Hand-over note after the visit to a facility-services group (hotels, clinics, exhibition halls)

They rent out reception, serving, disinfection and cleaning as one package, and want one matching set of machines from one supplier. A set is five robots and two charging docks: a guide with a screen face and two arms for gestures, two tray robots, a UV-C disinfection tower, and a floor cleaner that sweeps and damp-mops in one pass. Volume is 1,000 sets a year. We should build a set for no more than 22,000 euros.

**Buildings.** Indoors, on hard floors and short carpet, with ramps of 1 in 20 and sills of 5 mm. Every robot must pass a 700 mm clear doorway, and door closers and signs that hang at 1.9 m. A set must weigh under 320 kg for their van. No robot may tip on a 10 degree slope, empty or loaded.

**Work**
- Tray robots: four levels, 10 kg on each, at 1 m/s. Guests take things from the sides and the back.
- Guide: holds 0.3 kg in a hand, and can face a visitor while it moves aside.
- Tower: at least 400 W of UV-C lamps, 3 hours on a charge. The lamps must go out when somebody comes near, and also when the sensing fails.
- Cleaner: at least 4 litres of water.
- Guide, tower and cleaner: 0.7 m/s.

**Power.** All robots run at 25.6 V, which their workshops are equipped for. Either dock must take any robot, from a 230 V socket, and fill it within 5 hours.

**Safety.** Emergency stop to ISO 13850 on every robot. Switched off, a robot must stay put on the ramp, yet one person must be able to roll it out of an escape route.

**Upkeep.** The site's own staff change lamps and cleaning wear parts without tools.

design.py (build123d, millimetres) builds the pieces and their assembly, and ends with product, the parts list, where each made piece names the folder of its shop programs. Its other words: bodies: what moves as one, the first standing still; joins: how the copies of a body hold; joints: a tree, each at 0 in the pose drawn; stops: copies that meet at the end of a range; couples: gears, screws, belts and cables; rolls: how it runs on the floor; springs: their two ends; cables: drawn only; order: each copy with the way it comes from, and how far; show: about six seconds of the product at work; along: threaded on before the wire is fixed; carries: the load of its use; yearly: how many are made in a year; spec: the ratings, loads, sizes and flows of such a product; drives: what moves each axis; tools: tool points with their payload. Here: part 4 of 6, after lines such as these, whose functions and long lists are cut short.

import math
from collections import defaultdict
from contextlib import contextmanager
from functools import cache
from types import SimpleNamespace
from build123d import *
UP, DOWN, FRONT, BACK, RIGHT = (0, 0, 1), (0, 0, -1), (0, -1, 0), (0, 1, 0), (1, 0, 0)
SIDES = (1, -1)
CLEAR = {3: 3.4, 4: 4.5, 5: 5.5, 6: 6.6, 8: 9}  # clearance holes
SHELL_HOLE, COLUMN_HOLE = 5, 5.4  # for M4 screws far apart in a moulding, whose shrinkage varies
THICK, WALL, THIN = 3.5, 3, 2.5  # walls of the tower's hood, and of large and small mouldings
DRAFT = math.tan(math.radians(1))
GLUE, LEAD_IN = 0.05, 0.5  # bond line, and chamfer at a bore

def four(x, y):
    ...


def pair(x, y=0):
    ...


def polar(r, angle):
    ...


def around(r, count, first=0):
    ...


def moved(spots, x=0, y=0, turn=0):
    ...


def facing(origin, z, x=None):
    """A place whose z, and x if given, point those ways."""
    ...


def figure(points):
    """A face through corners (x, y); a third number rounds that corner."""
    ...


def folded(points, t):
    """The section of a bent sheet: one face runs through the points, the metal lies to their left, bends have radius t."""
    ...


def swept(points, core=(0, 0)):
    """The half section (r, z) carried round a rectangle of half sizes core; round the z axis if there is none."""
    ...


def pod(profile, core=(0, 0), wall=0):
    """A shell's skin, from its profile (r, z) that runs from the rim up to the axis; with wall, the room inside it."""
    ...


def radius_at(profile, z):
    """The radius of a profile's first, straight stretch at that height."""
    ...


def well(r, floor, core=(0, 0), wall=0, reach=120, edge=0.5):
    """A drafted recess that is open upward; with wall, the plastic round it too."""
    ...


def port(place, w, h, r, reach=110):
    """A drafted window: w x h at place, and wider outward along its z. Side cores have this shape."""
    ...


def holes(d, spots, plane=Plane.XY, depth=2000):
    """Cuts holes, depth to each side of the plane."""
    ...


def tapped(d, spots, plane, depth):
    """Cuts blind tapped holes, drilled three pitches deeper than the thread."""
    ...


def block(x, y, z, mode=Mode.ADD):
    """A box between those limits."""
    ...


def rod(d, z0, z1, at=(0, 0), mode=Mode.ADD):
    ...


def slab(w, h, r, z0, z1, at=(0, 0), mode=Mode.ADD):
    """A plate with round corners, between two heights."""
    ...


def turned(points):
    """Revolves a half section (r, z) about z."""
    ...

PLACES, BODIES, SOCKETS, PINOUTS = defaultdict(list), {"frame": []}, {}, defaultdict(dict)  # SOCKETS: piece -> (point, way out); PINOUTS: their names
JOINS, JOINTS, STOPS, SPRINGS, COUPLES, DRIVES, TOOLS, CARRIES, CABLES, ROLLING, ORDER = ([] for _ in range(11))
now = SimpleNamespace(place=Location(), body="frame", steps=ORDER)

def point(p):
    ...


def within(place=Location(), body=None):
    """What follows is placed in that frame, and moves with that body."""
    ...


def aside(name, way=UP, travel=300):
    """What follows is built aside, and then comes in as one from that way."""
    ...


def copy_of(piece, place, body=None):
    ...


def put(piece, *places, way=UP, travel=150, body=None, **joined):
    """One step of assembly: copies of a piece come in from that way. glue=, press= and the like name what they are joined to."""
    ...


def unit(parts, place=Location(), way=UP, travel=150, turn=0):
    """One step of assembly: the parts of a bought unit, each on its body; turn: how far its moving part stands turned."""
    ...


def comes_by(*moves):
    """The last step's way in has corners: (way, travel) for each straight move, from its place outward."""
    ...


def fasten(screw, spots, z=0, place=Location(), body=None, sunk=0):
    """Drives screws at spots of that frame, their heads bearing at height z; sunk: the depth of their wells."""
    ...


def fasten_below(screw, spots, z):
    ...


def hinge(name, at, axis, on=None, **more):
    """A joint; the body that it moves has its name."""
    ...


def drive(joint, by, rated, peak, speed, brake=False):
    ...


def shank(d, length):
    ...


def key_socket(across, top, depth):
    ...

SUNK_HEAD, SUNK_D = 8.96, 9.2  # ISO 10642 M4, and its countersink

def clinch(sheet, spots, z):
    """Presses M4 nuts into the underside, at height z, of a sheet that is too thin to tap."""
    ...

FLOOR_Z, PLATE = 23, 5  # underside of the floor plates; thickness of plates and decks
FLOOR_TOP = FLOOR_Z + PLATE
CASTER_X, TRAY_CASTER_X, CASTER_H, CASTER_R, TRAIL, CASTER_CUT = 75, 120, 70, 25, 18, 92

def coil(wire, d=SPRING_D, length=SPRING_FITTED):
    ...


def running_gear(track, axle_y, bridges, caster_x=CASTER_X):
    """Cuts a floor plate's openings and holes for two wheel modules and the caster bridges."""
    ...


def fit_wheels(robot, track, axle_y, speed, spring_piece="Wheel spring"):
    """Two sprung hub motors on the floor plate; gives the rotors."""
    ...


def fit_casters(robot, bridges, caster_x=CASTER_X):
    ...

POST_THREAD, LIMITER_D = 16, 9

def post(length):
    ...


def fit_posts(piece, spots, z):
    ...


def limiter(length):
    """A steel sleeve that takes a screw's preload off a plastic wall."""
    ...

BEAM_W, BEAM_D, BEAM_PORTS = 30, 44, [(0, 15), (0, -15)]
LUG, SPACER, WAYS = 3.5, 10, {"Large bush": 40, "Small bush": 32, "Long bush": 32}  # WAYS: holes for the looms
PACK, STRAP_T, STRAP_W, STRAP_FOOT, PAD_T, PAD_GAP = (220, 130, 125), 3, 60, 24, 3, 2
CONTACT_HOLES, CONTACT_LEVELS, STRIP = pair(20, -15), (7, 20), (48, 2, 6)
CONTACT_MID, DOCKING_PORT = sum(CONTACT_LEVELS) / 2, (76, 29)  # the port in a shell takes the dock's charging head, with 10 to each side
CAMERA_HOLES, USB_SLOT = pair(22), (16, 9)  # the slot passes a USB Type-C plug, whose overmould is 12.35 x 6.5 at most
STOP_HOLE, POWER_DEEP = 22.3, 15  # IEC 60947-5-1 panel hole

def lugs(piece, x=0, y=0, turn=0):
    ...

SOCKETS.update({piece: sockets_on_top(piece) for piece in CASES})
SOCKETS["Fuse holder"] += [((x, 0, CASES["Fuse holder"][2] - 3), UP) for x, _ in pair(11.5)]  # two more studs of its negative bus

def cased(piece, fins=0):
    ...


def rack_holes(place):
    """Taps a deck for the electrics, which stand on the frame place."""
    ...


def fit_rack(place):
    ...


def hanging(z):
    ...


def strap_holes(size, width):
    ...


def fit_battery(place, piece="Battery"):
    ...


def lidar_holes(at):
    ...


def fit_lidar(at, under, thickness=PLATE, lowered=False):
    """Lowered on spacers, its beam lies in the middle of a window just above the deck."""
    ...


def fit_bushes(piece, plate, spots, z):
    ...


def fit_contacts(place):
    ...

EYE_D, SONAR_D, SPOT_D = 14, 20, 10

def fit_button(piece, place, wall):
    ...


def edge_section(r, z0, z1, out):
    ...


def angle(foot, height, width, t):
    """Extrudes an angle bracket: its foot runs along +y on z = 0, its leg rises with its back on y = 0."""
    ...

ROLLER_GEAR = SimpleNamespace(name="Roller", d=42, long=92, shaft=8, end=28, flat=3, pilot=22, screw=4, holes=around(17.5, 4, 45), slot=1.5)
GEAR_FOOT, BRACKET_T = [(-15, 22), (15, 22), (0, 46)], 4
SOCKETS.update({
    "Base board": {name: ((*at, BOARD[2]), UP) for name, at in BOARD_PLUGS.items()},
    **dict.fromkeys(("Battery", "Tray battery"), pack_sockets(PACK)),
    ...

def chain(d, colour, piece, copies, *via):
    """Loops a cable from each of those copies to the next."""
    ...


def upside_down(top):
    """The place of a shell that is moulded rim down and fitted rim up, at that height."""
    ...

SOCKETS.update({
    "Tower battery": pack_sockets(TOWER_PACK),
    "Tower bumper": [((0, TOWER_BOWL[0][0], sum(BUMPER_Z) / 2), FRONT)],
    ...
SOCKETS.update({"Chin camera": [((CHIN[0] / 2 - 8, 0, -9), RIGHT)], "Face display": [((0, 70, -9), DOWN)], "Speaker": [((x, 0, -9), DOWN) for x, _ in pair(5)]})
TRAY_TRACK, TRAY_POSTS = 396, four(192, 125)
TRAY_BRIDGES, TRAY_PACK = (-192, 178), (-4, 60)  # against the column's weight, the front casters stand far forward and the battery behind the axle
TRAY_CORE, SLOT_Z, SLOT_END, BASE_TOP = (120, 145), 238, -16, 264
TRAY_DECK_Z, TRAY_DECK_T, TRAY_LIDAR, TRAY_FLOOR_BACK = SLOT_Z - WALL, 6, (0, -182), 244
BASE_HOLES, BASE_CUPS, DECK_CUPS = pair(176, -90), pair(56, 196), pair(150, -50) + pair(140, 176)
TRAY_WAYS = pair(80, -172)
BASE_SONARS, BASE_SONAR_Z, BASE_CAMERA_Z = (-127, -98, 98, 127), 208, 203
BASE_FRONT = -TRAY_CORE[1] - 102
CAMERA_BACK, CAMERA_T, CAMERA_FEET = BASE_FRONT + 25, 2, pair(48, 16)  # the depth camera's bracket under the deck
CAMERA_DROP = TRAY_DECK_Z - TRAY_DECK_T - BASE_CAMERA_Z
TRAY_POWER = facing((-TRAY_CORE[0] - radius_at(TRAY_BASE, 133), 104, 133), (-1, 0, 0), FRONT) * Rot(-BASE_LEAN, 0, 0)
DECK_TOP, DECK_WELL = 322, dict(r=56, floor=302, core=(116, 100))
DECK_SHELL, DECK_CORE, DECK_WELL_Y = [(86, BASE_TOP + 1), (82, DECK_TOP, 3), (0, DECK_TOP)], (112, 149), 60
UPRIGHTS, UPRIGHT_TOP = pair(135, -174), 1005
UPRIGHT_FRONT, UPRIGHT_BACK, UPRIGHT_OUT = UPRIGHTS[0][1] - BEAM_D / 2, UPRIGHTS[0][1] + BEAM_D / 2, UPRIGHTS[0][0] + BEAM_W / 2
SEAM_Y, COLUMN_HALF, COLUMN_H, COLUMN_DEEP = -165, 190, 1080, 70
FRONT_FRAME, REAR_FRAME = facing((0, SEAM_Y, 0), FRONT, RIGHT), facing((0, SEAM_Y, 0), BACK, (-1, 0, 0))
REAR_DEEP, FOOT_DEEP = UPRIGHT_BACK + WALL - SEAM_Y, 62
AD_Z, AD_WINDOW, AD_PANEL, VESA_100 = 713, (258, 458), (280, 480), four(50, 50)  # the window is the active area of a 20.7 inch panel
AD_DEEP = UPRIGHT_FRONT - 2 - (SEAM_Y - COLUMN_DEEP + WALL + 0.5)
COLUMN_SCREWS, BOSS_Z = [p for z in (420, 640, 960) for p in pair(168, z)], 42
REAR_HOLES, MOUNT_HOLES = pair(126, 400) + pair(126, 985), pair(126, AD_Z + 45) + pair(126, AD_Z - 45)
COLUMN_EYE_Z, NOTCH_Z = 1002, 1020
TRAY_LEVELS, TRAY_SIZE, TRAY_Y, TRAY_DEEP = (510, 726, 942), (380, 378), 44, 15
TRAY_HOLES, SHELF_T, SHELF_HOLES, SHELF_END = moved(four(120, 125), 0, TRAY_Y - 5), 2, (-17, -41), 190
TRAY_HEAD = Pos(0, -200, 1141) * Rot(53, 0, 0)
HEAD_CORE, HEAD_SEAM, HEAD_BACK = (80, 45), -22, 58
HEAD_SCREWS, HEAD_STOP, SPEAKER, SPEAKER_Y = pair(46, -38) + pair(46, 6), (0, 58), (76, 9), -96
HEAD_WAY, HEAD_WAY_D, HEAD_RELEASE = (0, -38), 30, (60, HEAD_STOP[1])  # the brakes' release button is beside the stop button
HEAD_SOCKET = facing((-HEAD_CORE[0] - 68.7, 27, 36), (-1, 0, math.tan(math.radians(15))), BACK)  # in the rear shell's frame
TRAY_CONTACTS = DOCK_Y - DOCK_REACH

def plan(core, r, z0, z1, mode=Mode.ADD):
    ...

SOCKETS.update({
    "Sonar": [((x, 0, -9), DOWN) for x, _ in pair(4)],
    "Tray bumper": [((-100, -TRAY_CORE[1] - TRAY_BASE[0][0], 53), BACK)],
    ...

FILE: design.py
def build_tray_robot(robot):
    """Four screws from below let the floor plate out with wheels and battery, and bare the electrics."""
    put("Light strip", Pos(0, -236, FLOOR_TOP), glue=put("Tray floor"))
    fit_contacts(Pos(0, TRAY_CONTACTS, FLOOR_TOP))
    fit_casters(robot, TRAY_BRIDGES, TRAY_CASTER_X)
    fit_wheels(robot, TRAY_TRACK, 0, 1200)
    fit_battery(Pos(*TRAY_PACK, FLOOR_TOP), "Tray battery")
    fit_posts("Tray post", TRAY_POSTS, FLOOR_TOP)
    ports = [p for at in UPRIGHTS for p in moved(BEAM_PORTS, *at)]
    with aside(f"{robot} deck"):
        fit_bushes("Long bush", put("Tray deck"), TRAY_WAYS, TRAY_DECK_Z)
        put("Upright", *(Pos(*at) for at in UPRIGHTS))
        fasten_below("Button screw M6x20", ports, TRAY_DECK_Z - TRAY_DECK_T)
        fit_rack(hanging(TRAY_DECK_Z - TRAY_DECK_T))
        fit_lidar(TRAY_LIDAR, TRAY_DECK_Z - TRAY_DECK_T, TRAY_DECK_T)
        with within(Pos(0, CAMERA_BACK) * hanging(TRAY_DECK_Z - TRAY_DECK_T)):
            with aside(f"{robot} depth camera", travel=60):
                put("Camera bracket")
                put("Depth camera", facing((0, -20, CAMERA_DROP), FRONT, RIGHT), way=FRONT, travel=20)
                fasten("Button screw M3x8", CAMERA_HOLES, place=facing((0, CAMERA_T, CAMERA_DROP), BACK, RIGHT))
            fasten("Button screw M4x6", CAMERA_FEET, CAMERA_T)
    fasten("Button screw M6x16", TRAY_POSTS, TRAY_DECK_Z)
    with aside(f"{robot} base", travel=1000):
        base = put("Tray base")
        fit_button("Power button", TRAY_POWER, WALL)
    put("Slot liner", travel=800)
    fasten("Button screw M4x10", BASE_HOLES, SLOT_Z + 2)
    fasten("Button screw M4x8", BASE_CUPS, TRAY_DECK_Z + THIN)
    put("Tray bumper", way=FRONT, travel=260, glue=base)
    put("Sonar", *(facing((x, BASE_FRONT - 0.5, BASE_SONAR_Z), FRONT) for x in BASE_SONARS), way=FRONT, travel=40, glue=base)
    behind, below = BASE_FRONT + 23, BASE_CAMERA_Z - 17
    for first in (-4, -2):
        chain(2.5, "grey", "Sonar", (first, first + 1), (0, behind, 0))
    chain(2.5, "grey", "Sonar", (-3, -2), (0, behind, 0), *((x, behind, below) for x in BASE_SONARS[1:3]), (0, behind, 0))
    shell = put("Deck shell", travel=800)
    fasten("Button screw M4x8", DECK_CUPS, TRAY_DECK_Z + THIN)
    mat = put("Deck mat", Pos(0, DECK_WELL_Y, DECK_WELL["floor"]), rests=shell)
    CARRIES.append({"on": [mat], "newtons": 100})
    with within(facing((0, UPRIGHT_FRONT, 0), FRONT, RIGHT)):
        put("Display mount", travel=80)
        fasten("Button screw M4x8", MOUNT_HOLES, 2)
        put("Advertising display", Pos(0, AD_Z, 2 + AD_DEEP), travel=80)
        fasten_below("Button screw M4x8", moved(VESA_100, 0, AD_Z), 0)
    put("Head bracket", travel=100)
    fasten("Button screw M6x20", ports, UPRIGHT_TOP + BRACKET_T)
    with within(REAR_FRAME):
        put("Column rear", travel=420)
        fasten("Button screw M4x10", REAR_HOLES, REAR_DEEP)
    for z in TRAY_LEVELS:
        with within(Pos(0, 0, z)):
            with aside(f"{robot} bracket at {z}", BACK, 80):
                clinch(put("Tray bracket"), TRAY_HOLES, -SHELF_T)
            for s in SIDES:
                fasten("Button screw M5x8", [(dz, 0) for dz in SHELF_HOLES], place=facing((s * (UPRIGHT_OUT + SHELF_T), UPRIGHTS[0][1], 0), (s, 0, 0), UP))
    with within(FRONT_FRAME), aside(f"{robot} front", travel=120):
        put("Camera", Pos(0, COLUMN_EYE_Z, COLUMN_DEEP + 1), travel=30, glue=put("Column front"))
    fasten("Tapping screw 4.2x13", COLUMN_SCREWS, THIN - BOSS_Z, REAR_FRAME, sunk=BOSS_Z + 20)
    for z in TRAY_LEVELS:
        tray = put("Tray", Pos(0, TRAY_Y) * upside_down(z + TRAY_DEEP), travel=60)
        fasten("Button screw M4x8", TRAY_HOLES, z + WALL, sunk=TRAY_DEEP)
        CARRIES.append({"on": [tray], "newtons": 100})
        TOOLS.append({"on": tray, "at": point((0, TRAY_Y, z + WALL)), "payload_kg": 10})
    with within(TRAY_HEAD):
        with aside(f"{robot} head", travel=120):
            with within(Rot(0, 180, 0)):
                rear = put("Head rear")
                with within(HEAD_SOCKET):
                    put("Service socket", travel=20, glue=rear)
                for piece, at in (("Stop button", HEAD_STOP), ("Release button", HEAD_RELEASE)):
                    fit_button(piece, Pos(*at, HEAD_BACK), WALL)
            front = put("Head front", travel=60)
            put("Speaker bar", travel=30, glue=front)
        fasten("Button screw M4x10", HEAD_SCREWS, WALL + THIN - HEAD_BACK)
        with aside(f"{robot} face", travel=30):
            put("Head display", way=DOWN, travel=30, glue=put("Head glass", glue=front))  # double-sided tape, which is cut to reach the screws


# ================================================================ the floor cleaner
CLEANER_CORE, CLEANER_TRACK, CLEANER_AXLE, CLEANER_BRIDGES = (100, 98), 400, 90, (-182, 186)  # track and casters
CLEANER_SKIRT = [(153, 24), (150, 186, 6), (0, 186)]
LOWER_COLLAR = [(147, 186), (146.6, 202), (145.7, 208, 3), (0, 208)]  # its top is a spigot inside the body
CLEANER_BODY = [(150, 202), (138, 300, 600), (108, 447, 6), (0, 447)]
UPPER_COLLAR = [(104.6, 447), (104.4, 460, 0.5), (0, 460)]
CLEANER_TOP = [(107, 460), (104.2, 614, 4), (0, 614)]
GLOW_RING = [(104.5, 614), (103, 632, 8), (0, 632)]
LID = [(93, 632), (91, 640, 4), (0, 640)]
LOWER_DECK_Z, UPPER_DECK_Z, SKIRT_MOUTH, MOUTH_R = 183, 444, 126, 58
HATCH_Y, NOTCH = -45, dict(r=4, floor=434, core=(29, 16))  # the seam in the body's sides, and the finger notch in its front
LOWER_POSTS, MIDDLE_POSTS, UPPER_POSTS = pair(212, -70) + pair(168, 196), pair(180, -116) + pair(178, 138), four(156, 154)
SKIRT_SCREWS, BODY_SCREWS = pair(232, -30) + pair(100, 230), pair(60, -193) + pair(195, -92) + pair(195, 20) + pair(60, 193)
# The electrics hang under the lower deck, which roofs them against water; the lidar stands to one side of the slot's pillar
CLEANER_RACK, CLEANER_LIDAR = Pos(0, 88) * hanging(LOWER_DECK_Z - PLATE), (120, -182)
CLEANER_PACK_Y, CLEANER_CONTACTS = 95, 245
CLEANER_DOCK = (110, 400)
ARCH_R, ARCH_TOP, HUB_CAP = 58, 128, [(31, 0), (28, 26, 10), (0, 26)]
SIDE_PANEL, FRONT_PANEL = (100, 136), (90, 56)
TOP_LEAN = math.degrees(math.atan2(CLEANER_TOP[0][0] - CLEANER_TOP[1][0], CLEANER_TOP[1][1] - CLEANER_TOP[0][1]))

# Floor sensors look down through the floor plate, all round and outside the wheels, clear of brushes and mop
FLOOR_EYES_SIDE = [(115, -229), (232, -45), (195, 182), (115, 229)]
FLOOR_EYES = FLOOR_EYES_SIDE + [(-x, y) for x, y in FLOOR_EYES_SIDE[::-1]]

# Cleaning gear
# The roller floats in a cradle that trails from two pivots, and carries its motor and belt. Their weight presses the bristles on the floor with 8 N.
ROLLER_Y, ROLLER_R, ROLLER_HALF, PULLEY_X, PULLEY_R, PULLEY_HUB = -84, FLOOR_Z + 15, 114, 168, 12.2, 13
CRADLE_IN, CRADLE_T, CRADLE_TOP, CRADLE_WEB = 153, 3, 138, (-200, -150)
CRADLE_OUT = CRADLE_IN + CRADLE_T
CRADLE_PIVOT, FLOAT = (-185, 44), (-3.5, 5)  # (y, z) and degrees: the roller sinks 6 as it wears or meets a hollow, and rises 9 over a sill
CRADLE_PIN, CRADLE_BUSH_D, CRADLE_FOOT, HANGER_X = (6, 5), 8, pair(8, 15), CRADLE_OUT + 1.2  # a pivot's shoulder; its bracket's screws and back
CRADLE_BRACKETS = [Pos(s * HANGER_X, CRADLE_PIVOT[0], FLOOR_TOP) * Rot(0, 0, -90 * s) for s in SIDES]
BELT_CENTRES, BELT_WAY = 110, (0, *polar(1, 145))  # HTD 300-5M on 16 teeth; from the roller to its motor
ROLLER_AXIS = facing((0, ROLLER_Y, ROLLER_R), RIGHT, UP)
MOTOR_AXIS = facing(ROLLER_AXIS.position, RIGHT, BELT_WAY) * Pos(BELT_CENTRES, 0)
BEARING_AT, BEARING_D, BEARING_FLANGE, BEARING_HOLES = facing((CRADLE_IN, ROLLER_Y, ROLLER_R), RIGHT, BACK), 22, 4, pair(17)
BEARING_RING = (-9.5, PULLEY_X - 6 - CRADLE_IN)  # its ends bear on the spindle's hexagon and on the pulley
HEX_FLATS, HEX_DEEP = 12, 9  # the spindle's hexagon, and how far it reaches into the roller
IDLER_AT, IDLER_NUT_D = facing((-CRADLE_OUT, ROLLER_Y, ROLLER_R), RIGHT, BACK), 14
IDLER = SimpleNamespace(head=(18, 10), neck=(7.6, 3), thread=(10, 12), pitch=1.5, shank=(8, CRADLE_OUT - ROLLER_HALF - 0.5), journal=(6, 8))  # (d, length) each
FRAME_HOLES = four(140, 41)  # their screws' tips pass beside the hood's flange
LIP, LIP_CORE, LIP_WALL, LIP_GAP = [(9.3, 0), (9, FLOOR_Z - PLATE - 1), (0, FLOOR_Z - PLATE - 1)], (118, 33), 2, 7  # it ends 1 over the floor, and LIP_GAP in front
LIP_FLANGE, LIP_FLAPS = 13, 6
BRUSH_HOOD, HOOD_CORE, HOOD_HOLES = [(24, FLOOR_TOP), (22.5, 92, 18), (0, 92)], (104, 26), four(118, 54)
SEAL_T, CUFF_T, SQUEEZED = 4, 3, 0.7
DUCT_D, DUCT_MOUTH, DUCT_Z = 40, 34, (BRUSH_HOOD[-1][1] + SQUEEZED * SEAL_T, UPPER_DECK_Z + 20)
BRUSHES, BRUSH_HOLES, BRUSH_R = pair(194, -165), pair(8.5), 80  # they sweep from outside the bumper to the roller's ends
# The mop is drawn raised. An actuator lowers a beam, whose springs press the mop down; it floats over sills on two rods.
MOP_Y, MOP_RAISED, MOP_PRESS, MOP_T = -1, 12, 6, 1  # MOP_PRESS: how far the beam goes on after the pad has landed
MOP_PAD, CARRIER, SKI, TONGUE = (330, 56, 5), (280, 54), 4.6, (250, 30)
CARRIER_Z, MOP_FEED, DRIP_SLOT, MAGNETS, MAGNET = FLOOR_Z - PLATE, (-50, -13), (260, 4), pair(55, 10), (20, 4)
MOP_RODS, ROD_D, ROD_LONG, ROD_COLLAR, ROD_THREAD = pair(100), 8, 88, (14, 2), 10
MOP_CATCH, CATCH_D, CATCH_DROP, CATCH_SCREW_HOLE = MOP_RODS[:1], 8.2, 2.5, 4.8  # the head of the screw nearer the tongue stands in a hole of the plate, and holds it sideways
MOP_BEAM_Z, MOP_SEAT_Z = FLOOR_Z + ROD_LONG - PLATE, FLOOR_Z + (ROD_LONG + ROD_COLLAR[1]) / 2
MOP_SPRING = SimpleNamespace(wire=1, d=12, coils=9, free=51, fitted=MOP_BEAM_Z - MOP_SEAT_Z)  # 16 N each at work
GUIDE_D, GUIDE_HOLES, LIFT_HOLES, PISTON_Z = 15, [(0, 12), (0, -12)], pair(25.5), 70
BIN, BIN_CORE, BIN_H, BIN_Y, FILTER_X = [(40, 0), (37, 150, 8), (0, 150)], (102, 31), 150, -76, 86
BIN_FLANGE = BIN[0][0] + 3
BIN_LID = [(BIN_FLANGE + 3.3, -7), (BIN_FLANGE + 3.1, SQUEEZED * SEAL_T + THIN, 3), (0, SQUEEZED * SEAL_T + THIN)]
KEEPER_X, KEEPER_H, LATCH_W = BIN_CORE[0] + BIN[0][0], 3, 18  # a rib at each end of the lid, over the bin's rim, which a draw latch hooks behind
LATCH_NUTS = [facing((BIN_CORE[0] + radius_at(BIN, drop), 0, -drop), (BIN_H, 0, BIN[1][0] - BIN[0][0]), BACK) for drop in (44, 58)]  # from the rim's middle
GRIP_HOLES, GRIP_H, GRIP_FOOT, BIN_GRIP_Y, WELL_NUT_D = pair(48), 32, 6, 10, 8
TANK_Y, TANK, TANK_WALL = 76, (290, 140, 150), 3
TANK_OPENINGS = [(Pos(108, 0, TANK[2] / 2), 25), (facing((0, 0, -TANK[2] / 2), DOWN), 14),  # filler, outlet
                 *((Pos(*p, TANK[2] / 2), WELL_NUT_D - 0.1) for p in GRIP_HOLES)]
TANK_R = 30
TANK_CORE, TANK_WELL, BARB_HOLE = (TANK[0] / 2 - TANK_R, TANK[1] / 2 - TANK_R), [(33, 0), (32.5, 20, 3), (0, 20)], 5.1
WELL_DRAIN, FLOOR_DRAIN = (-138, 0), (-105, 45)  # spilt water runs from the tank's well through a hose to the floor
BLOWER_HOLES = [(0, 44), (0, -44)]
GUARD_PITCH, GUARD_BAR = 8.5, 1.5  # bars across the blower's inlet keep fingers from its impeller while the bin is out
PUMP_AT, SOCKET_HOLES, SOCKET_FLANGE = (0, 90), around(18, 4, 45), (46, 6)
O_RING, O_GROOVE = (22, 2), (2.7, 1.5)  # bore and cord; width and depth of its groove in the socket's flange, which squeezes it by 25%
LOWER_WAYS, UPPER_WAYS = [(158, 20), (-156, 14), (-120, -110)], [(-36, 168), (-169, -30), (110, -168)]


def on_top_shell(turn, along, z):
    """A place on the top shell's wall: turn 0 is the front, -90 the side toward -x."""
    out = CLEANER_CORE[turn % 180 == 0] + radius_at(CLEANER_TOP, z)
    return Rot(0, 0, turn) * facing((along, -out, z), FRONT, RIGHT)


SIDE_PANELS, FRONT_PANEL_AT = [on_top_shell(-90, -30, 540), on_top_shell(90, 30, 540)], on_top_shell(0, 0, 566)
POWER_AT, START_AT, CLEANER_STOP = on_top_shell(-90, 76, 585), on_top_shell(-90, 76, 545), on_top_shell(180, 0, 580)
CLEANER_RELEASE = on_top_shell(180, 60, 580)  # the brakes' release button is beside the stop button
TOP_SONARS = [on_top_shell(0, x, 495) for x, _ in pair(14)]
FLUSH = Rot(-TOP_LEAN, 0, 0)


def make_cleaner_floor():
    with BuildPart() as part:
        plan(CLEANER_CORE, 144, FLOOR_Z, FLOOR_TOP)
        running_gear(CLEANER_TRACK, CLEANER_AXLE, CLEANER_BRIDGES)
        slab(2 * (ROLLER_HALF + HEX_DEEP + 3), 84, 4, 0, 50, (0, ROLLER_Y), Mode.SUBTRACT)
        holes(CLEAR[6], LOWER_POSTS)
        holes(4, moved(CONTACT_HOLES, 0, CLEANER_CONTACTS) + moved(HOOD_HOLES, 0, ROLLER_Y) + moved(LIFT_HOLES, 0, MOP_Y) + lugs("Pump", *PUMP_AT))
        slab(2 * PULLEY_X, 18, 1, 0, 50, (0, ROLLER_Y), Mode.SUBTRACT)
        for at in pair(CRADLE_IN + 16, ROLLER_Y):  # room for the cradle's ends and the pulley, and for fingers on the idler pin
            slab(54, 60, 4, 0, 50, at, Mode.SUBTRACT)
        for place in CRADLE_BRACKETS:
            holes(CLEAR[4], CRADLE_FOOT, Plane(place))
        holes(SPOT_D + 0.2, FLOOR_EYES)
        holes(4, moved(FRAME_HOLES, 0, ROLLER_Y))
        holes(GUIDE_D + 0.2, moved(MOP_RODS, 0, MOP_Y))
        holes(3, [p for x, _ in MOP_RODS for p in moved(GUIDE_HOLES, x, MOP_Y)])
        holes(12, moved([MOP_FEED], 0, MOP_Y))
        holes(BARB_HOLE, [FLOOR_DRAIN])
        holes(CLEAR[3], [p for at in BRUSHES for p in moved(BRUSH_HOLES, *at)])
        holes(9, BRUSHES)
    return part.part


def make_cleaner_post():
    return post(LOWER_DECK_Z - PLATE - FLOOR_TOP)


def make_middle_post():
    return post(UPPER_DECK_Z - PLATE - LOWER_DECK_Z)


def make_upper_post():
    return post(CLEANER_TOP[-1][1] - WALL - UPPER_DECK_Z)


def make_lower_deck():
    with BuildPart() as part:
        plan(CLEANER_CORE, 142, LOWER_DECK_Z - PLATE, LOWER_DECK_Z)
        rack_holes(CLEANER_RACK)
        lidar_holes(CLEANER_LIDAR)
        for at in pair(CLEANER_TRACK / 2, CLEANER_AXLE):  # the wheels rise into these
            slab(44, 68, 8, 0, 200, at, Mode.SUBTRACT)
        holes(CLEAR[6], LOWER_POSTS + MIDDLE_POSTS)
        holes(4, SKIRT_SCREWS + moved(strap_holes(PACK, STRAP_W), 0, CLEANER_PACK_Y))
        holes(DUCT_D + 1, [(0, ROLLER_Y)])
        holes(WAYS["Large bush"], LOWER_WAYS)
    return part.part


def make_upper_deck():
    with BuildPart() as part:
        plan(CLEANER_CORE, 101, UPPER_DECK_Z - PLATE, UPPER_DECK_Z)
        holes(CLEAR[6], MIDDLE_POSTS + UPPER_POSTS)
        holes(4, BODY_SCREWS + moved(BLOWER_HOLES, FILTER_X, ROLLER_Y))
        holes(10, moved([WELL_DRAIN], 0, TANK_Y))
        holes(DUCT_D + 0.2, [(0, ROLLER_Y), (FILTER_X, ROLLER_Y)])
        holes(18, [(0, TANK_Y)])
        holes(3, moved(SOCKET_HOLES, 0, TANK_Y))
        holes(WAYS["Small bush"], UPPER_WAYS)
    return part.part


def make_roller_brush():
    """Its axis is z. One end has a hexagon socket, and the other a sealed ball bearing."""
    # The floor bends its bristles by 2; they are drawn at that length all round, and the bearing in one with the core
    with BuildPart() as part:
        rod(44, -ROLLER_HALF, ROLLER_HALF)
        for k in range(6):
            with Locations(Rot(0, 0, 60 * k) * Pos(ROLLER_R / 2 - 0.05, 0)):
                Box(ROLLER_R, 4, 2 * ROLLER_HALF - 4)
        key_socket(HEX_FLATS + 0.2, ROLLER_HALF, HEX_DEEP)
        holes(IDLER.journal[0], [(0, 0)], Plane.XY.offset(-ROLLER_HALF), IDLER.journal[1] + 2)
    return part.part


def on_floor_plate(y, turn):
    """The point (y, z) of the cradle that lands on the floor plate at y when the cradle has turned so far."""
    return moved([(y - CRADLE_PIVOT[0], FLOOR_TOP - CRADLE_PIVOT[1])], *CRADLE_PIVOT, -turn)[0]


def make_brush_cradle():
    """The lower edges of its cheeks end its float on the floor plate: behind the pivots as it sinks, and before them as it rises."""
    (front, rear), (sunk, risen), knee, gear = CRADLE_WEB, FLOAT, CRADLE_TOP - 4 * CRADLE_T, ROLLER_GEAR
    stops = [on_floor_plate(y, turn) for y, turn in ((ROLLER_Y - 27, sunk), (rear, sunk), (front - 5, risen), (front - 13, risen))]
    cheek = [(front, CRADLE_TOP + 1), (rear, CRADLE_TOP + 1), (rear, knee), (ROLLER_Y + 25, ROLLER_R + 14, 8), (ROLLER_Y + 25, ROLLER_R - 17, 8),
             (ROLLER_Y - 25, ROLLER_R - 17, 8), *stops, (front, knee - 40)]
    with BuildPart() as part:
        extrude(Plane.XZ * folded([(CRADLE_OUT, 0), (CRADLE_OUT, CRADLE_TOP), (-CRADLE_OUT, CRADLE_TOP), (-CRADLE_OUT, 0)], CRADLE_T), 250, both=True)
        extrude(Plane.YZ * figure(cheek), 200, both=True, mode=Mode.INTERSECT)
        holes(CRADLE_BUSH_D, [CRADLE_PIVOT], Plane.YZ)
        holes(IDLER_NUT_D, [(0, 0)], Plane(IDLER_AT), 5)
        holes(BEARING_D + 0.2, [(0, 0)], Plane(BEARING_AT), 5)
        holes(4, BEARING_HOLES, Plane(BEARING_AT), 5)
        for d, spots in ((gear.pilot + 0.4, [(0, 0)]), (CLEAR[gear.screw], gear.holes)):  # the slots set the belt's tension
            with BuildSketch(Plane(MOTOR_AXIS).offset(CRADLE_IN)), Locations(*spots):
                SlotCenterToCenter(2 * gear.slot, d)
            extrude(amount=5, both=True, mode=Mode.SUBTRACT)
    return part.part


def make_cradle_bracket():
    rise = CRADLE_PIVOT[1] - FLOOR_TOP
    with BuildPart() as part:
        angle(22, rise + 9, 30, BRACKET_T)
        holes(5, [(0, rise)], Plane.XZ, 6)
        holes(4, CRADLE_FOOT)
    return part.part


def make_cradle_bush():
    bore, out = CRADLE_PIN[0] / 2 + 0.02, CRADLE_BUSH_D / 2 + 0.025
    with BuildPart() as part:
        turned([(bore, -CRADLE_T), (out, -CRADLE_T), (out, 0), (6, 0), (6, 1), (bore, 1)])
    return part.part


def make_cradle_pin():
    r, length = CRADLE_PIN[0] / 2, CRADLE_PIN[1]
    with BuildPart() as part:
        shank(5, 6)
        turned([(0, 0), (r, 0), (r, length), (5, length), (5, length + 4), (4.5, length + 4.5), (0, length + 4.5)])
        key_socket(3, length + 4.5, 2.5)
    return part.part


def make_spindle_bearing():
    """Its flange bears on z = 0, and its pilot reaches through the cheek."""
    with BuildPart() as part:
        slab(46, 24, 10, -BEARING_FLANGE, 0)
        rod(BEARING_D, BEARING_RING[0] + 0.5, BEARING_RING[1] - 1)
        holes(14.1, [(0, 0)])
        rod(17.1, -2.05, 2.05, mode=Mode.SUBTRACT)
        holes(CLEAR[4], BEARING_HOLES)
    return part.part


def make_spindle_bearing_ring():
    with BuildPart() as part:
        rod(14, *BEARING_RING)
        rod(17, -2, 2)
        holes(ROLLER_GEAR.shaft, [(0, 0)])
    return part.part


SPINDLE_NOSE, SPINDLE_SHOULDER, SPINDLE_END = ROLLER_HALF - HEX_DEEP, CRADLE_IN + BEARING_RING[0], PULLEY_X + PULLEY_HUB + 1
SPINDLE_TIP = [(HEX_FLATS / 2 - 1, 0), (HEX_FLATS / 2 + 1, 2)]  # (r, z) of the lead-in on its hexagon
SPINDLE_D, SPINDLE_FLAT = ROLLER_GEAR.shaft + 0.01, PULLEY_X + 4  # its ground journal, m5; where the flat for the pulley's set screw begins


def make_drive_spindle():
    """Its axis is z. It stays in the cradle with pulley and belt when the roller comes off its hexagon."""
    r = SPINDLE_D / 2
    with BuildPart() as part:
        extrude(Pos(0, 0, SPINDLE_NOSE) * figure(around(HEX_FLATS / math.sqrt(3), 6)), SPINDLE_END - SPINDLE_NOSE, dir=UP)
        outline = [(0, SPINDLE_NOSE), *((x, SPINDLE_NOSE + z) for x, z in SPINDLE_TIP), (SPINDLE_TIP[1][0], SPINDLE_SHOULDER), (r, SPINDLE_SHOULDER),
                   (r, SPINDLE_END - LEAD_IN), (r - LEAD_IN, SPINDLE_END), (0, SPINDLE_END)]
        revolve(Plane.XZ * figure(outline), Axis.Z, mode=Mode.INTERSECT)
        block((ROLLER_GEAR.flat, 10), (-10, 10), (SPINDLE_FLAT, SPINDLE_END), Mode.SUBTRACT)
    return part.part


def idler_outline():
    """(r, z) from the tip to the head, which bears on z = 0."""
    journal, shank_r, thread = IDLER.journal[0] / 2 - 0.02, IDLER.shank[0] / 2, IDLER.thread[0] / 2
    shoulder, tip = IDLER.shank[1], IDLER.shank[1] + IDLER.journal[1]
    return [(journal - 1, tip), (journal, tip - 1), (journal, shoulder), (shank_r, shoulder), (shank_r, IDLER.thread[1]), (thread, IDLER.thread[1] - 1), (thread, 0), (IDLER.head[0] / 2, 0)]


def make_idler_pin():
    """A thumb screw with a knurled head, M10; the roller's bearing turns on its tip."""
    outline = idler_outline()
    with BuildPart() as part:
        turned([(0, outline[0][1]), *outline, (IDLER.head[0] / 2, -IDLER.head[1]), (0, -IDLER.head[1])])
        rod(IDLER.head[0], 0, IDLER.neck[1], mode=Mode.SUBTRACT)
        rod(IDLER.neck[0], 0, IDLER.neck[1])
    return part.part


def make_idler_nut():
    with BuildPart() as part:
        turned([(IDLER.thread[0] / 2, -2.2), (IDLER_NUT_D / 2, -2.2), (IDLER_NUT_D / 2, 0), (8.7, 0), (8.7, 7.5), (IDLER.thread[0] / 2, 7.5)])
    return part.part


PULLEY_SCREW = facing((9, 0, 9.5), RIGHT)


def make_pulley():
    with BuildPart() as part:
        turned([(4.02, -6), (14, -6), (14, -5), (PULLEY_R, -5), (PULLEY_R, 5), (14, 5), (14, 6), (9, 6), (9, PULLEY_HUB), (4.02, PULLEY_HUB)])
        holes(3.2, around(PULLEY_R - 0.3, 16), depth=5)
        holes(4, [(0, 0)], Plane(PULLEY_SCREW), 7)
    return part.part


def make_toothed_belt():
    with BuildPart() as part:
        with BuildSketch():
            SlotCenterToCenter(BELT_CENTRES, 2 * PULLEY_R + 3.4)
            SlotCenterToCenter(BELT_CENTRES, 2 * PULLEY_R, mode=Mode.SUBTRACT)
        extrude(amount=4.5, both=True)
    return part.part


def make_brush_frame():
    """It carries the lip; the roller passes through both."""
    with BuildPart() as part:
        slab(292, 96, 6, FLOOR_Z - PLATE, FLOOR_Z)
        for at in pair(CRADLE_IN):  # the spindle's bearing sinks past its end; both ends are alike
            slab(24, 52, 4, 0, 50, at, Mode.SUBTRACT)
        plan(LIP_CORE, LIP[0][0] - LIP_WALL, 0, 50, Mode.SUBTRACT)
        holes(CLEAR[4], FRAME_HOLES)
    return part.part


def suction_lip_skin():
    top = LIP[-1][1]
    with BuildPart() as part:
        add(pod(LIP, LIP_CORE))
        plan(LIP_CORE, LIP_FLANGE, 0, LIP_WALL)
        extrude(Plane.XZ.offset(LIP_CORE[1]) * figure([(-104, top + 1), (-102, top + 1 - LIP_GAP, 2), (102, top + 1 - LIP_GAP, 2), (104, top + 1)]), 20, dir=FRONT, mode=Mode.SUBTRACT)
        slit, (a, b), out = figure([(-0.5, LIP_WALL + 1), (0.5, LIP_WALL + 1), (0.8, top + 1), (-0.8, top + 1)]), LIP_CORE, LIP[0][0] - LIP_WALL / 2
        ends = [Pos(s * (a + out), b * (2 * k / LIP_FLAPS - 1)) * (Plane.YZ * slit) for s in SIDES for k in range(LIP_FLAPS + 1)]
        for face in ends + [Pos(*p) * (Plane.XZ * slit) for p in four(a, b + out)]:
            extrude(face, 3, both=True, mode=Mode.SUBTRACT)
    return part.part


def make_suction_lip():
    """Upside down. It closes the gap under the hood, so that the air sweeps in through the gap at its front.
    Slits part its corners and ends into flaps, which fold back over a sill."""
    with BuildPart() as part:
        add(suction_lip_skin())
        add(swept([(0, -1), (LIP[0][0] - LIP_WALL, -1), (LIP[1][0] - LIP_WALL, LIP[1][1] + 1), (0, LIP[1][1] + 1)], LIP_CORE), mode=Mode.SUBTRACT)
    return part.part


def brush_hood_skin():
    with BuildPart() as part:
        add(pod(BRUSH_HOOD, HOOD_CORE))
        plan(HOOD_CORE, 36, FLOOR_TOP, FLOOR_TOP + WALL)
    return part.part


def make_brush_hood():
    with BuildPart() as part:
        add(brush_hood_skin())
        add(pod(BRUSH_HOOD, HOOD_CORE, WALL), mode=Mode.SUBTRACT)
        extrude(Plane.YZ * figure([(-9, 20), (9, 20), (8, ROLLER_R + 17, 7), (-8, ROLLER_R + 17, 7)]), 150, both=True, mode=Mode.SUBTRACT)  # spindle and idler pin float in these slots
        holes(DUCT_MOUTH, [(0, 0)])
        holes(CASTER_CUT, pair(CASTER_X, CLEANER_BRIDGES[0] - ROLLER_Y))
        holes(CLEAR[4], HOOD_HOLES)
    return part.part


def make_duct():
    with BuildPart() as part:
        rod(DUCT_D, *DUCT_Z)
        holes(DUCT_D - 4, [(0, 0)])
    return part.part


def make_duct_seal():
    """The duct's end only presses on it, so that the floor plate comes away with the hood."""
    with BuildPart() as part:
        rod(56, 0, SEAL_T)
        holes(DUCT_MOUTH, [(0, 0)])
    return part.part


def make_brush_motor():
    with BuildPart() as part:
        turned([(2.03, 0), (12.5, 0), (12.5, 56), (0, 56), (0, 14), (4.5, 14), (4.5, 8), (2.03, 8)])
        holes(3, BRUSH_HOLES, depth=6)
    return part.part


def make_brush_motor_shaft():
    with BuildPart() as part:
        rod(4, -18, 13.9)
        rod(5, -14, -13, mode=Mode.SUBTRACT)  # a groove for the brush's snap ring
        rod(3.2, -14, -13)
        rod(8.9, 8.1, 13.9)
        block((1.5, 3), (-3, 3), (-20, -7), Mode.SUBTRACT)
    return part.part


def make_side_brush():
    """It is pushed on the motor's shaft, where a snap ring holds it."""
    # Its tufts are drawn as the floor bends them
    with BuildPart() as part:
        turned([(0, 7), (16, 7), (16, 13), (7, 20), (0, 20)])
        for turn in (60, 180, 300):
            extrude(Rot(0, 0, turn) * (Plane.XZ * figure([(14, 8), (BRUSH_R - 1, 0.05), (BRUSH_R, 2.5), (14, 12)])), 3, both=True)
        rod(4.04, FLOOR_TOP - 18, FLOOR_TOP, mode=Mode.SUBTRACT)
        block((1.52, 3), (-2, 2), (9, 19))  # the bore's flat
        turned([(1.7, 14.1), (3, 14.1), (3, 14.9), (1.7, 14.9)])
    return part.part


def make_mop_plate():
    """Its edges are bent up, to ride over sills and to lie round the carrier. Its slot spreads the water across the pad,
    and its tongue, pressed down off the catch, pulls it out sideways from under the raised carrier."""
    half, low = MOP_PAD[1] / 2, CARRIER_Z - MOP_T
    with BuildPart() as part:
        extrude(Plane.YZ * folded([(-half - SKI, low + SKI), (-half, low), (half, low), (half + SKI, low + SKI)], MOP_T), MOP_PAD[0] / 2, both=True)
        slab(TONGUE[0], TONGUE[1], 12, low, CARRIER_Z, (TONGUE[0] / 2, 0))
        holes(16, [(TONGUE[0] - TONGUE[1] / 2, 0)])
        holes(CATCH_D, MOP_CATCH)
        slab(*DRIP_SLOT, 1.5, 0, FLOOR_Z, (0, MOP_FEED[1]), Mode.SUBTRACT)
    return part.part


def make_mop_pad():
    with BuildPart() as part:
        slab(*MOP_PAD[:2], 8, MOP_RAISED, MOP_RAISED + MOP_PAD[2])
        holes(CATCH_D, MOP_CATCH, Plane.XY.offset(CARRIER_Z), CATCH_DROP)  # its back is drawn as the catch dents it
    return part.part


def make_mop_carrier():
    with BuildPart() as part:
        slab(*CARRIER, 12, CARRIER_Z, FLOOR_Z)
        holes(MAGNET[0] + 0.2, MAGNETS)
        holes(BARB_HOLE, [MOP_FEED])
        holes(CATCH_SCREW_HOLE, MOP_CATCH)
        with Locations(facing((*MOP_RODS[1], CARRIER_Z), DOWN)):
            CounterSinkHole(CLEAR[4] / 2, SUNK_D / 2, PLATE, 90)
    return part.part


def make_magnet():
    with BuildPart() as part:
        rod(MAGNET[0], 0, MAGNET[1])
    return part.part


ROD_END = [(ROD_D / 2 - LEAD_IN, 0), (ROD_D / 2 - 0.015, LEAD_IN), (ROD_D / 2 - 0.015, (ROD_LONG - ROD_COLLAR[1]) / 2), (ROD_COLLAR[0] / 2, (ROD_LONG - ROD_COLLAR[1]) / 2)]


def make_mop_rod():
    """Both ends are alike; the spring stands on its collar."""
    with BuildPart() as part:
        turned([(0, 0), *ROD_END, *((r, ROD_LONG - z) for r, z in ROD_END[::-1]), (0, ROD_LONG)])
        for z in (0, ROD_LONG):
            tapped(4, [(0, 0)], Plane.XY.offset(z), ROD_THREAD)
    return part.part


def make_mop_spring():
    return coil(MOP_SPRING.wire, MOP_SPRING.d, MOP_SPRING.fitted)


def make_mop_beam():
    with BuildPart() as part:
        slab(2 * MOP_RODS[0][0] + 22, 20, 6, MOP_BEAM_Z, MOP_BEAM_Z + PLATE)
        holes(ROD_D + 0.5, MOP_RODS)
        holes(CLEAR[4], [(0, 0)])
    return part.part

def make_linear_bush():
    """Its flange bears on z = 0."""
    with BuildPart() as part:
        rod(GUIDE_D, -PLATE, 24 - PLATE)
        slab(21, 32, 8, 0, 5)
        holes(ROD_D, [(0, 0)])
        holes(CLEAR[3], GUIDE_HOLES)
    return part.part


def make_lift_case():
    with BuildPart() as part:
        slab(61, 24, 3, FLOOR_TOP, FLOOR_TOP + LUG)
        slab(40, 30, 4, FLOOR_TOP, PISTON_Z + 10)
        rod(16.1, PISTON_Z - MOP_RAISED - MOP_PRESS, PISTON_Z + 4, mode=Mode.SUBTRACT)
        rod(10.1, PISTON_Z, MOP_BEAM_Z, mode=Mode.SUBTRACT)
        holes(CLEAR[4], LIFT_HOLES)
    return part.part


def make_lift_rod():
    with BuildPart() as part:
        turned([(0, PISTON_Z), (8, PISTON_Z), (8, PISTON_Z + 4), (5, PISTON_Z + 4), (5, MOP_BEAM_Z), (0, MOP_BEAM_Z)])
        holes(4, [(0, 0)], Plane.XY.offset(MOP_BEAM_Z), 10)
    return part.part


def make_hose_barb():
    with BuildPart() as part:
        turned([(1.3, -THIN), (2.5, -THIN), (2.5, 0), (4, 0), (4, 2), (2, 2), (2, 9), (2.5, 9), (1.8, 14), (1.3, 14)])
    return part.part


def make_blower():
    """It hangs from z = 0; its inlet stands up through the deck."""
    with BuildPart() as part:
        turned([(0, -95), (26, -95), (26, -40), (36, -36), (36, 0), (DUCT_D / 2, 0), (DUCT_D / 2, 24), (17, 24), (17, -20), (0, -20)])
        slab(16, 100, 7, -LUG, 0)
        rod(34, -20, 1, mode=Mode.SUBTRACT)
        for x in (-GUARD_PITCH, 0, GUARD_PITCH):
            block((x - GUARD_BAR / 2, x + GUARD_BAR / 2), (-17.5, 17.5), (20, 24))
        for x, y in ((11, 40), (40, 11)):  # outlets; the air leaves the body by the wheel arches
            block((-x, x), (-y, y), (-19, -5), Mode.SUBTRACT)
        holes(CLEAR[4], BLOWER_HOLES)
    return part.part


def make_pump():
    return cased("Pump")


SKIRT_WAY = facing((0, -CLEANER_CORE[1] - CLEANER_SKIRT[0][0], 31), FRONT)  # for the bumper's lead


def make_cleaner_skirt():
    arch = [(CLEANER_AXLE + s * y, *z) for s in SIDES for y, *z in [(ARCH_R + 4, 20), (ARCH_R - 2, ARCH_TOP, ARCH_R - 6)][::s]]
    with BuildPart() as part:
        add(pod(CLEANER_SKIRT, CLEANER_CORE))
        add(pod(CLEANER_SKIRT, CLEANER_CORE, WALL), mode=Mode.SUBTRACT)
        plan(CLEANER_CORE, SKIRT_MOUTH, 100, 200, Mode.SUBTRACT)
        extrude(Plane.YZ * figure(arch), 300, both=True, mode=Mode.SUBTRACT)
        holes(SHELL_HOLE, SKIRT_SCREWS)
        half, top = DOCKING_PORT[0] / 2, FLOOR_TOP + CONTACT_MID + DOCKING_PORT[1] / 2
        extrude(Plane.XZ * figure([(-half - 1, 20), (half + 1, 20), (half, top, 4), (-half, top, 4)]), 300, dir=BACK, mode=Mode.SUBTRACT)
        holes(4, [(0, 0)], Plane(SKIRT_WAY), 6)
    return part.part


def make_cleaner_bumper():
    with BuildPart() as part:
        add(swept([(0, 20), *edge_section(CLEANER_SKIRT[0][0], 20, 34, 3)[1:3], (0, 34)], CLEANER_CORE))
        plan(CLEANER_CORE, CLEANER_SKIRT[0][0], 0, 100, Mode.SUBTRACT)
        block((-300, 300), (CLEANER_AXLE - ARCH_R - 6, 300), (0, 100), Mode.SUBTRACT)
    return part.part


def make_hub_cap():
    with BuildPart() as part:
        add(pod(HUB_CAP))
        add(pod(HUB_CAP, wall=THIN), mode=Mode.SUBTRACT)
    return part.part


def frame_shell(profile, mouth, wall=WALL):
    """A shell of the cleaner's plan, with a flange round an opening of that corner radius."""
    add(pod(profile, CLEANER_CORE))
    add(pod(profile, CLEANER_CORE, wall), mode=Mode.SUBTRACT)
    plan(CLEANER_CORE, mouth, profile[-1][1] - wall - 1, profile[-1][1] + 1, Mode.SUBTRACT)


def make_lidar_collar():
    """A black grade that passes infrared."""
    with BuildPart() as part:
        frame_shell(LOWER_COLLAR, 136, THIN)
    return part.part


def make_slot_pillar():
    with BuildPart() as part:
        slab(30, 15, 1, 0, 2)
    return part.part


HATCH_SEAM = Plane((0, HATCH_Y, CLEANER_BODY[0][1]), z_dir=(0, 1, 0.8 * DRAFT))


def finger_notch():
    add(Pos(0, -CLEANER_CORE[1] - 122) * well(**NOTCH), mode=Mode.SUBTRACT)


def body_front_skin():
    with BuildPart() as part:
        add(pod(CLEANER_BODY, CLEANER_CORE))
        finger_notch()
        split(bisect_by=HATCH_SEAM.offset(-0.7), keep=Keep.BOTTOM)
    return part.part


def make_body_front():
    with BuildPart() as part:
        frame_shell(CLEANER_BODY, 89)
        finger_notch()
        split(bisect_by=HATCH_SEAM.offset(-0.7), keep=Keep.BOTTOM)
        holes(SHELL_HOLE, BODY_SCREWS)
    return part.part


def make_service_hatch():
    with BuildPart() as part:
        frame_shell(CLEANER_BODY, 89)
        split(bisect_by=HATCH_SEAM.offset(0.7))
        holes(SHELL_HOLE, BODY_SCREWS)
        holes(14, MIDDLE_POSTS)  # the flange passes their screws' heads
    return part.part


def make_top_collar():
    with BuildPart() as part:
        frame_shell(UPPER_COLLAR, 94, THIN)
    return part.part


def top_ports():
    return [*(port(place, *SIDE_PANEL, 6) for place in SIDE_PANELS), port(FRONT_PANEL_AT, *FRONT_PANEL, 16)]


TOP_HOLES = [*((place * FLUSH, STOP_HOLE) for place in (POWER_AT, START_AT, CLEANER_STOP, CLEANER_RELEASE)), *((place * FLUSH, SONAR_D + 0.1) for place in TOP_SONARS)]


def make_top_shell():
    with BuildPart() as part:
        frame_shell(CLEANER_TOP, MOUTH_R)
        holes(LIMITER_D, UPPER_POSTS)
        holes(20, [(102, -CLEANER_CORE[1] - 84)])
        add(top_ports(), mode=Mode.SUBTRACT)
        for place, d in TOP_HOLES:
            holes(d, [(0, 0)], Plane(place), 6)
    return part.part


def make_sleeve():
    return limiter(WALL)


def make_side_panel():
    with BuildPart() as part:
        slab(SIDE_PANEL[0] + 0.06, SIDE_PANEL[1] + 0.06, 6.03, -WALL, 0)
    return part.part


def make_front_window():
    with BuildPart() as part:
        slab(FRONT_PANEL[0] + 0.1, FRONT_PANEL[1] + 0.1, 16.05, -WALL, 0)
    return part.part


def make_glow_ring():
    with BuildPart() as part:
        frame_shell(GLOW_RING, 76)
        holes(14, UPPER_POSTS)  # for the top shell's screws; the lid covers them
    return part.part


def make_lid():
    with BuildPart() as part:
        add(pod(LID, CLEANER_CORE))
        add(pod(LID, CLEANER_CORE, WALL), mode=Mode.SUBTRACT)
        with BuildPart(mode=Mode.PRIVATE) as lip:  # it centres the lid in the glow ring
            add(swept([(0, 627), (75.4, 627), (75.6, 638), (0, 638)], CLEANER_CORE))
            add(swept([(0, 626), (73.8, 626), (73.6, 639), (0, 639)], CLEANER_CORE), mode=Mode.SUBTRACT)
        add(lip.part)
        holes(CLEAR[4], pair(80, 125))
    return part.part


def make_lid_handle():
    with BuildPart() as part:
        extrude(Plane.XZ * figure([(-90, 0), (-70, 0), (-68, 5, 2), (68, 5, 2), (70, 0), (90, 0), (88, 10, 5), (-88, 10, 5)]), 7, both=True)
        holes(4, pair(80), depth=6)
    return part.part


STANDPIPES = [(0, ROLLER_Y - BIN_Y, 112), (-FILTER_X, ROLLER_Y - BIN_Y, 40)]  # x, y, height


@cache
def bin_body(wall=0):
    """Upside down: two standpipes squeeze the cuffs on the duct and on the blower's inlet."""
    with BuildPart() as part:
        add(pod(BIN, BIN_CORE, wall))
        if not wall:
            plan(BIN_CORE, BIN_FLANGE, 0, THIN)
        for x, y, height in STANDPIPES:
            add(Pos(x, y) * well(DUCT_D / 2 + SQUEEZED * CUFF_T - (height - 5) * DRAFT, BIN_H - height, wall=wall), mode=Mode.SUBTRACT)
    return part.part


BIN_HOLES = [(Rot(0, 180, turn) * place, WELL_NUT_D - 0.1) for turn in (0, 180) for place in LATCH_NUTS]


def make_dust_bin():
    with BuildPart() as part:
        add(bin_body())
        add(bin_body(THIN), mode=Mode.SUBTRACT)
        holes(32, [p[:2] for p in STANDPIPES])
        for place, d in BIN_HOLES:
            holes(d, [(0, 0)], Plane(place), 5)
    return part.part


def make_filter():
    with BuildPart() as part:
        turned([(25.2, THIN), (35, THIN), (35, BIN_H), (0, BIN_H), (0, BIN_H - 4), (25.2, BIN_H - 4)])
    return part.part


def bin_lid_skin():
    top = BIN_LID[-1][1]
    with BuildPart() as part:
        add(pod(BIN_LID, BIN_CORE))
        with Locations(*pair(KEEPER_X)):
            add(pod([(1.1, top - 1), (1, top + KEEPER_H), (0, top + KEEPER_H)], (0, LATCH_W / 2 + 3)))
    return part.part


def make_bin_lid():
    with BuildPart() as part:
        add(bin_lid_skin())
        add(pod(BIN_LID, BIN_CORE, THIN), mode=Mode.SUBTRACT)
        holes(WELL_NUT_D - 0.1, moved(GRIP_HOLES, 0, BIN_GRIP_Y))
    return part.part


LATCH_T = 1.5


def make_bin_latch():
    """Its base stands on two well nuts in the bin's end. Its claw lies 3 over the lid and hooks behind the rib; its lever locks past centre."""
    # Base, lever and claw are drawn shut and in one
    t, seat, strap, tooth = LATCH_T, BIN_LID[-1][1] + KEEPER_H, BIN_CORE[0] + BIN_LID[0][0] + 0.7, KEEPER_X - 1.4
    wall = lambda drop, out=0: (BIN_CORE[0] + radius_at(BIN, drop) + 1 + out, -drop)
    base, lever = [wall(12), wall(66), wall(66, t), wall(30, t)], [wall(30, 7), wall(37, 11), wall(36, 12.5), wall(26, 9.5), (strap + t, -10)]
    claw = [(strap + t, seat + t, 2), (tooth - t, seat + t, 1), (tooth - t, seat - 2.5), (tooth, seat - 2.5), (tooth, seat), (strap, seat), (strap, -12)]
    with BuildPart() as part:
        extrude(Plane.XZ * figure(base + lever + claw), LATCH_W / 2, both=True)
        for place in LATCH_NUTS:
            holes(CLEAR[4], [(0, 0)], Plane(place), 4)
    return part.part


def make_grip():
    half = GRIP_HOLES[0][0]
    bow = [(half + 7, 0), (half + 7, GRIP_H, 2), (-half - 7, GRIP_H, 2), (-half - 7, 0), (7 - half, 0), (7 - half, GRIP_H - 8, 6), (half - 7, GRIP_H - 8, 6), (half - 7, 0)]
    with BuildPart() as part:
        extrude(Plane.XZ * figure(bow), 7, both=True)
        with Locations(*((*p, GRIP_H) for p in GRIP_HOLES)):
            CounterBoreHole(CLEAR[4] / 2, 4.2, GRIP_H - GRIP_FOOT)
    return part.part


def make_well_nut():
    """Its screw swells the rubber behind the wall, which holds and seals."""
    r = WELL_NUT_D / 2
    with BuildPart() as part:
        turned([(2, -14), (r, -14), (r, -7), (r + 0.8, -4.5), (r, -THIN), (r, 0), (5.5, 0), (5.5, 1), (2, 1)])
    return part.part


def make_lid_seal():
    """Closed-cell; the latches squeeze it by 30% on the bin's rim and on the filter, as drawn."""
    with BuildPart() as part:
        plan(BIN_CORE, BIN[0][0] + 0.3, 0, SEAL_T)
        holes(12, moved(GRIP_HOLES, 0, BIN_GRIP_Y))
    return part.part


def make_cuff():
    with BuildPart() as part:
        turned([(DUCT_D / 2, 0), (DUCT_D / 2 + CUFF_T, 0), (DUCT_D / 2 + CUFF_T, 10), (DUCT_D / 2, 10)])
    return part.part


def tank_body(wall=0):
    r, half = TANK_R, TANK[2] / 2
    return swept([(0, wall - half), (r - 2 - wall, wall - half, 14 - wall), (r - wall, 0), (r - 2 - wall, half - wall, 14 - wall), (0, half - wall)], TANK_CORE)


def make_water_tank():
    with BuildPart() as part:
        add(tank_body())
        add(tank_body(TANK_WALL), mode=Mode.SUBTRACT)
        for place, d in TANK_OPENINGS:
            holes(d, [(0, 0)], Plane(place), 6)
    return part.part


def make_tank_well():
    """Upside down. It locates the tank, and catches what is spilt or drips from the coupling."""
    with BuildPart() as part:
        add(pod(TANK_WELL, TANK_CORE))
        add(pod(TANK_WELL, TANK_CORE, THIN), mode=Mode.SUBTRACT)
        holes(18, [(0, 0)])
        holes(BARB_HOLE, [(-WELL_DRAIN[0], WELL_DRAIN[1])])
    return part.part


def make_tank_plug():
    with BuildPart() as part:
        turned([(0, 0), (9, 0), (9, -8), (11.5, -8), (13.5, -4.5), (13.1, -TANK_WALL), (13.1, 0), (18, 0), (18, 6, 2), (0, 6)])
    return part.part


def make_tank_valve():
    with BuildPart() as part:
        turned([(2.5, -18.5), (3.6, -18.5), (4, -17.5), (4, -7), (8.5, -7), (8.5, 0), (7.7, 0), (7.7, TANK_WALL), (8.4, TANK_WALL + 0.3), (6.5, 7), (2.5, 7)])
    return part.part


def make_tank_socket():
    """It hangs from z = 0, and squeezes the valve's nose. An O-ring seals its flange to the deck, so what gathers in its cup can only overflow to the well's drain."""
    with BuildPart() as part:
        rod(SOCKET_FLANGE[0], -SOCKET_FLANGE[1], 0)
        rod(sum(O_RING) + O_GROOVE[0], -O_GROOVE[1], 0, mode=Mode.SUBTRACT)
        rod(sum(O_RING) - O_GROOVE[0], -O_GROOVE[1], 0)
        turned([(0, -27), (2.5, -27), (2.5, -17), (7, -17), (7, 0), (0, 0)])
        bore = [(0, -28), (1.5, -28), (1.5, -12), (3.7, -12), (3.7, -5), (4.6, -LUG), (4.6, -2.4), (9, -2.4), (9, 1), (0, 1)]
        revolve(Plane.XZ * figure(bore), Axis.Z, mode=Mode.SUBTRACT)
        holes(CLEAR[3], SOCKET_HOLES)
    return part.part


def make_o_ring():
    with BuildPart() as part:
        Torus(sum(O_RING) / 2, O_RING[1] / 2)
    return part.part


SOCKETS.update({
    "Brush motor": [((0, 0, 56), UP)],
    "Blower": [((0, y, -95), DOWN) for y in (8, -8)],
    "Cleaner bumper": [(tuple(SKIRT_WAY.position), BACK)],
    "Tank socket": [((0, 0, -27), DOWN)],
    "Hose barb": [((0, 0, 14), UP)],
    "Lift case": [((0, 15, 55), BACK)],
    "Start button": SOCKETS["Power button"],
    "White sonar": SOCKETS["Sonar"],
})


def fit_pulley(axis, body):
    with within(axis * Pos(0, 0, PULLEY_X), body):
        pulley = put("Pulley", travel=30)
        fasten("Set screw M4x6", [(0, 0)], place=PULLEY_SCREW)
    return pulley


def fit_cradle(floor):
    """It is built on the bench with its motor, spindle and belt; gives its body and the roller's."""
    cradle = hinge("cleaner roller float", (0, *CRADLE_PIVOT), RIGHT, range=list(FLOAT), holds_by="load")  # the floor carries it, on the bristles
    roller = hinge("cleaner roller", tuple(ROLLER_AXIS.position), RIGHT, on=cradle)
    shaft = hinge("cleaner roller motor", tuple(MOTOR_AXIS.position), RIGHT, on=cradle)
    with aside("brush cradle"):
        with within(body=cradle):
            arms = put("Brush cradle")
            for s in SIDES:
                put("Cradle bush", facing((s * CRADLE_OUT, *CRADLE_PIVOT), (s, 0, 0)), way=(s, 0, 0), travel=20, press=arms)
            put("Idler nut", IDLER_AT * Pos(0, 0, CRADLE_T), way=RIGHT, travel=20, press=arms)
            with within(BEARING_AT):
                ring = unit({"Spindle bearing": cradle, "Spindle bearing ring": roller}, way=DOWN, travel=30)[1]
                fasten_below("Button screw M4x8", BEARING_HOLES, -BEARING_FLANGE)
            put("Drive spindle", ROLLER_AXIS, way=(-1, 0, 0), travel=50, body=roller, press=ring)
            with within(MOTOR_AXIS * Pos(0, 0, CRADLE_IN)):
                drive(shaft, unit({"Roller gearmotor": cradle, "Roller gearmotor shaft": shaft}, way=DOWN, travel=34), 0.5, 1.2, 5400)
                fasten("Button screw M4x10", ROLLER_GEAR.holes, CRADLE_T)
            pulleys = [fit_pulley(ROLLER_AXIS, roller), fit_pulley(MOTOR_AXIS, shaft)]
            belt = copy_of("Toothed belt", MOTOR_AXIS * Pos(-BELT_CENTRES / 2, 0, PULLEY_X))
            now.steps.append({"put": [belt], "in_place": "wound"})  # an endless belt, which goes on together with the motor's pulley
        for s, place in zip(SIDES, CRADLE_BRACKETS):
            put("Cradle bracket", place, way=(s, 0, 0), travel=30)
            put("Cradle pin", facing((s * HANGER_X, *CRADLE_PIVOT), (-s, 0, 0)), way=(-s, 0, 0), travel=20)
    for place in CRADLE_BRACKETS:
        with within(place):
            fasten_below("Button screw M4x10", CRADLE_FOOT, -PLATE)
    COUPLES.append({"follows": roller, "drive": shaft, "between": pulleys, "belt": belt})
    STOPS.extend({"joint": cradle, "at": end, "between": [arms, floor]} for end in FLOAT)
    return cradle, roller


def fit_roller(floor):
    """The roller is changed from below, without tools: the idler pin is unscrewed and drawn back 18, and the roller slides off the spindle and drops out through the lip."""
    cradle, roller = fit_cradle(floor)
    with within(Pos(0, ROLLER_Y)):
        put("Duct seal", Pos(0, 0, BRUSH_HOOD[-1][1]), travel=20, glue=put("Brush hood"))
        fasten("Button screw M4x8", HOOD_HOLES, FLOOR_TOP + WALL)
        with aside("brush frame", DOWN, 40):
            put("Suction lip", upside_down(FLOOR_Z - PLATE), way=DOWN, glue=put("Brush frame"))
        fasten_below("Thumb screw M4x10", FRAME_HOLES, FLOOR_Z - PLATE)
    put("Roller brush", ROLLER_AXIS, body=roller)
    comes_by(((-1, 0, 0), HEX_DEEP + 0.5), (DOWN, 90))
    put("Idler pin", IDLER_AT, way=(-1, 0, 0), travel=55, body=cradle)
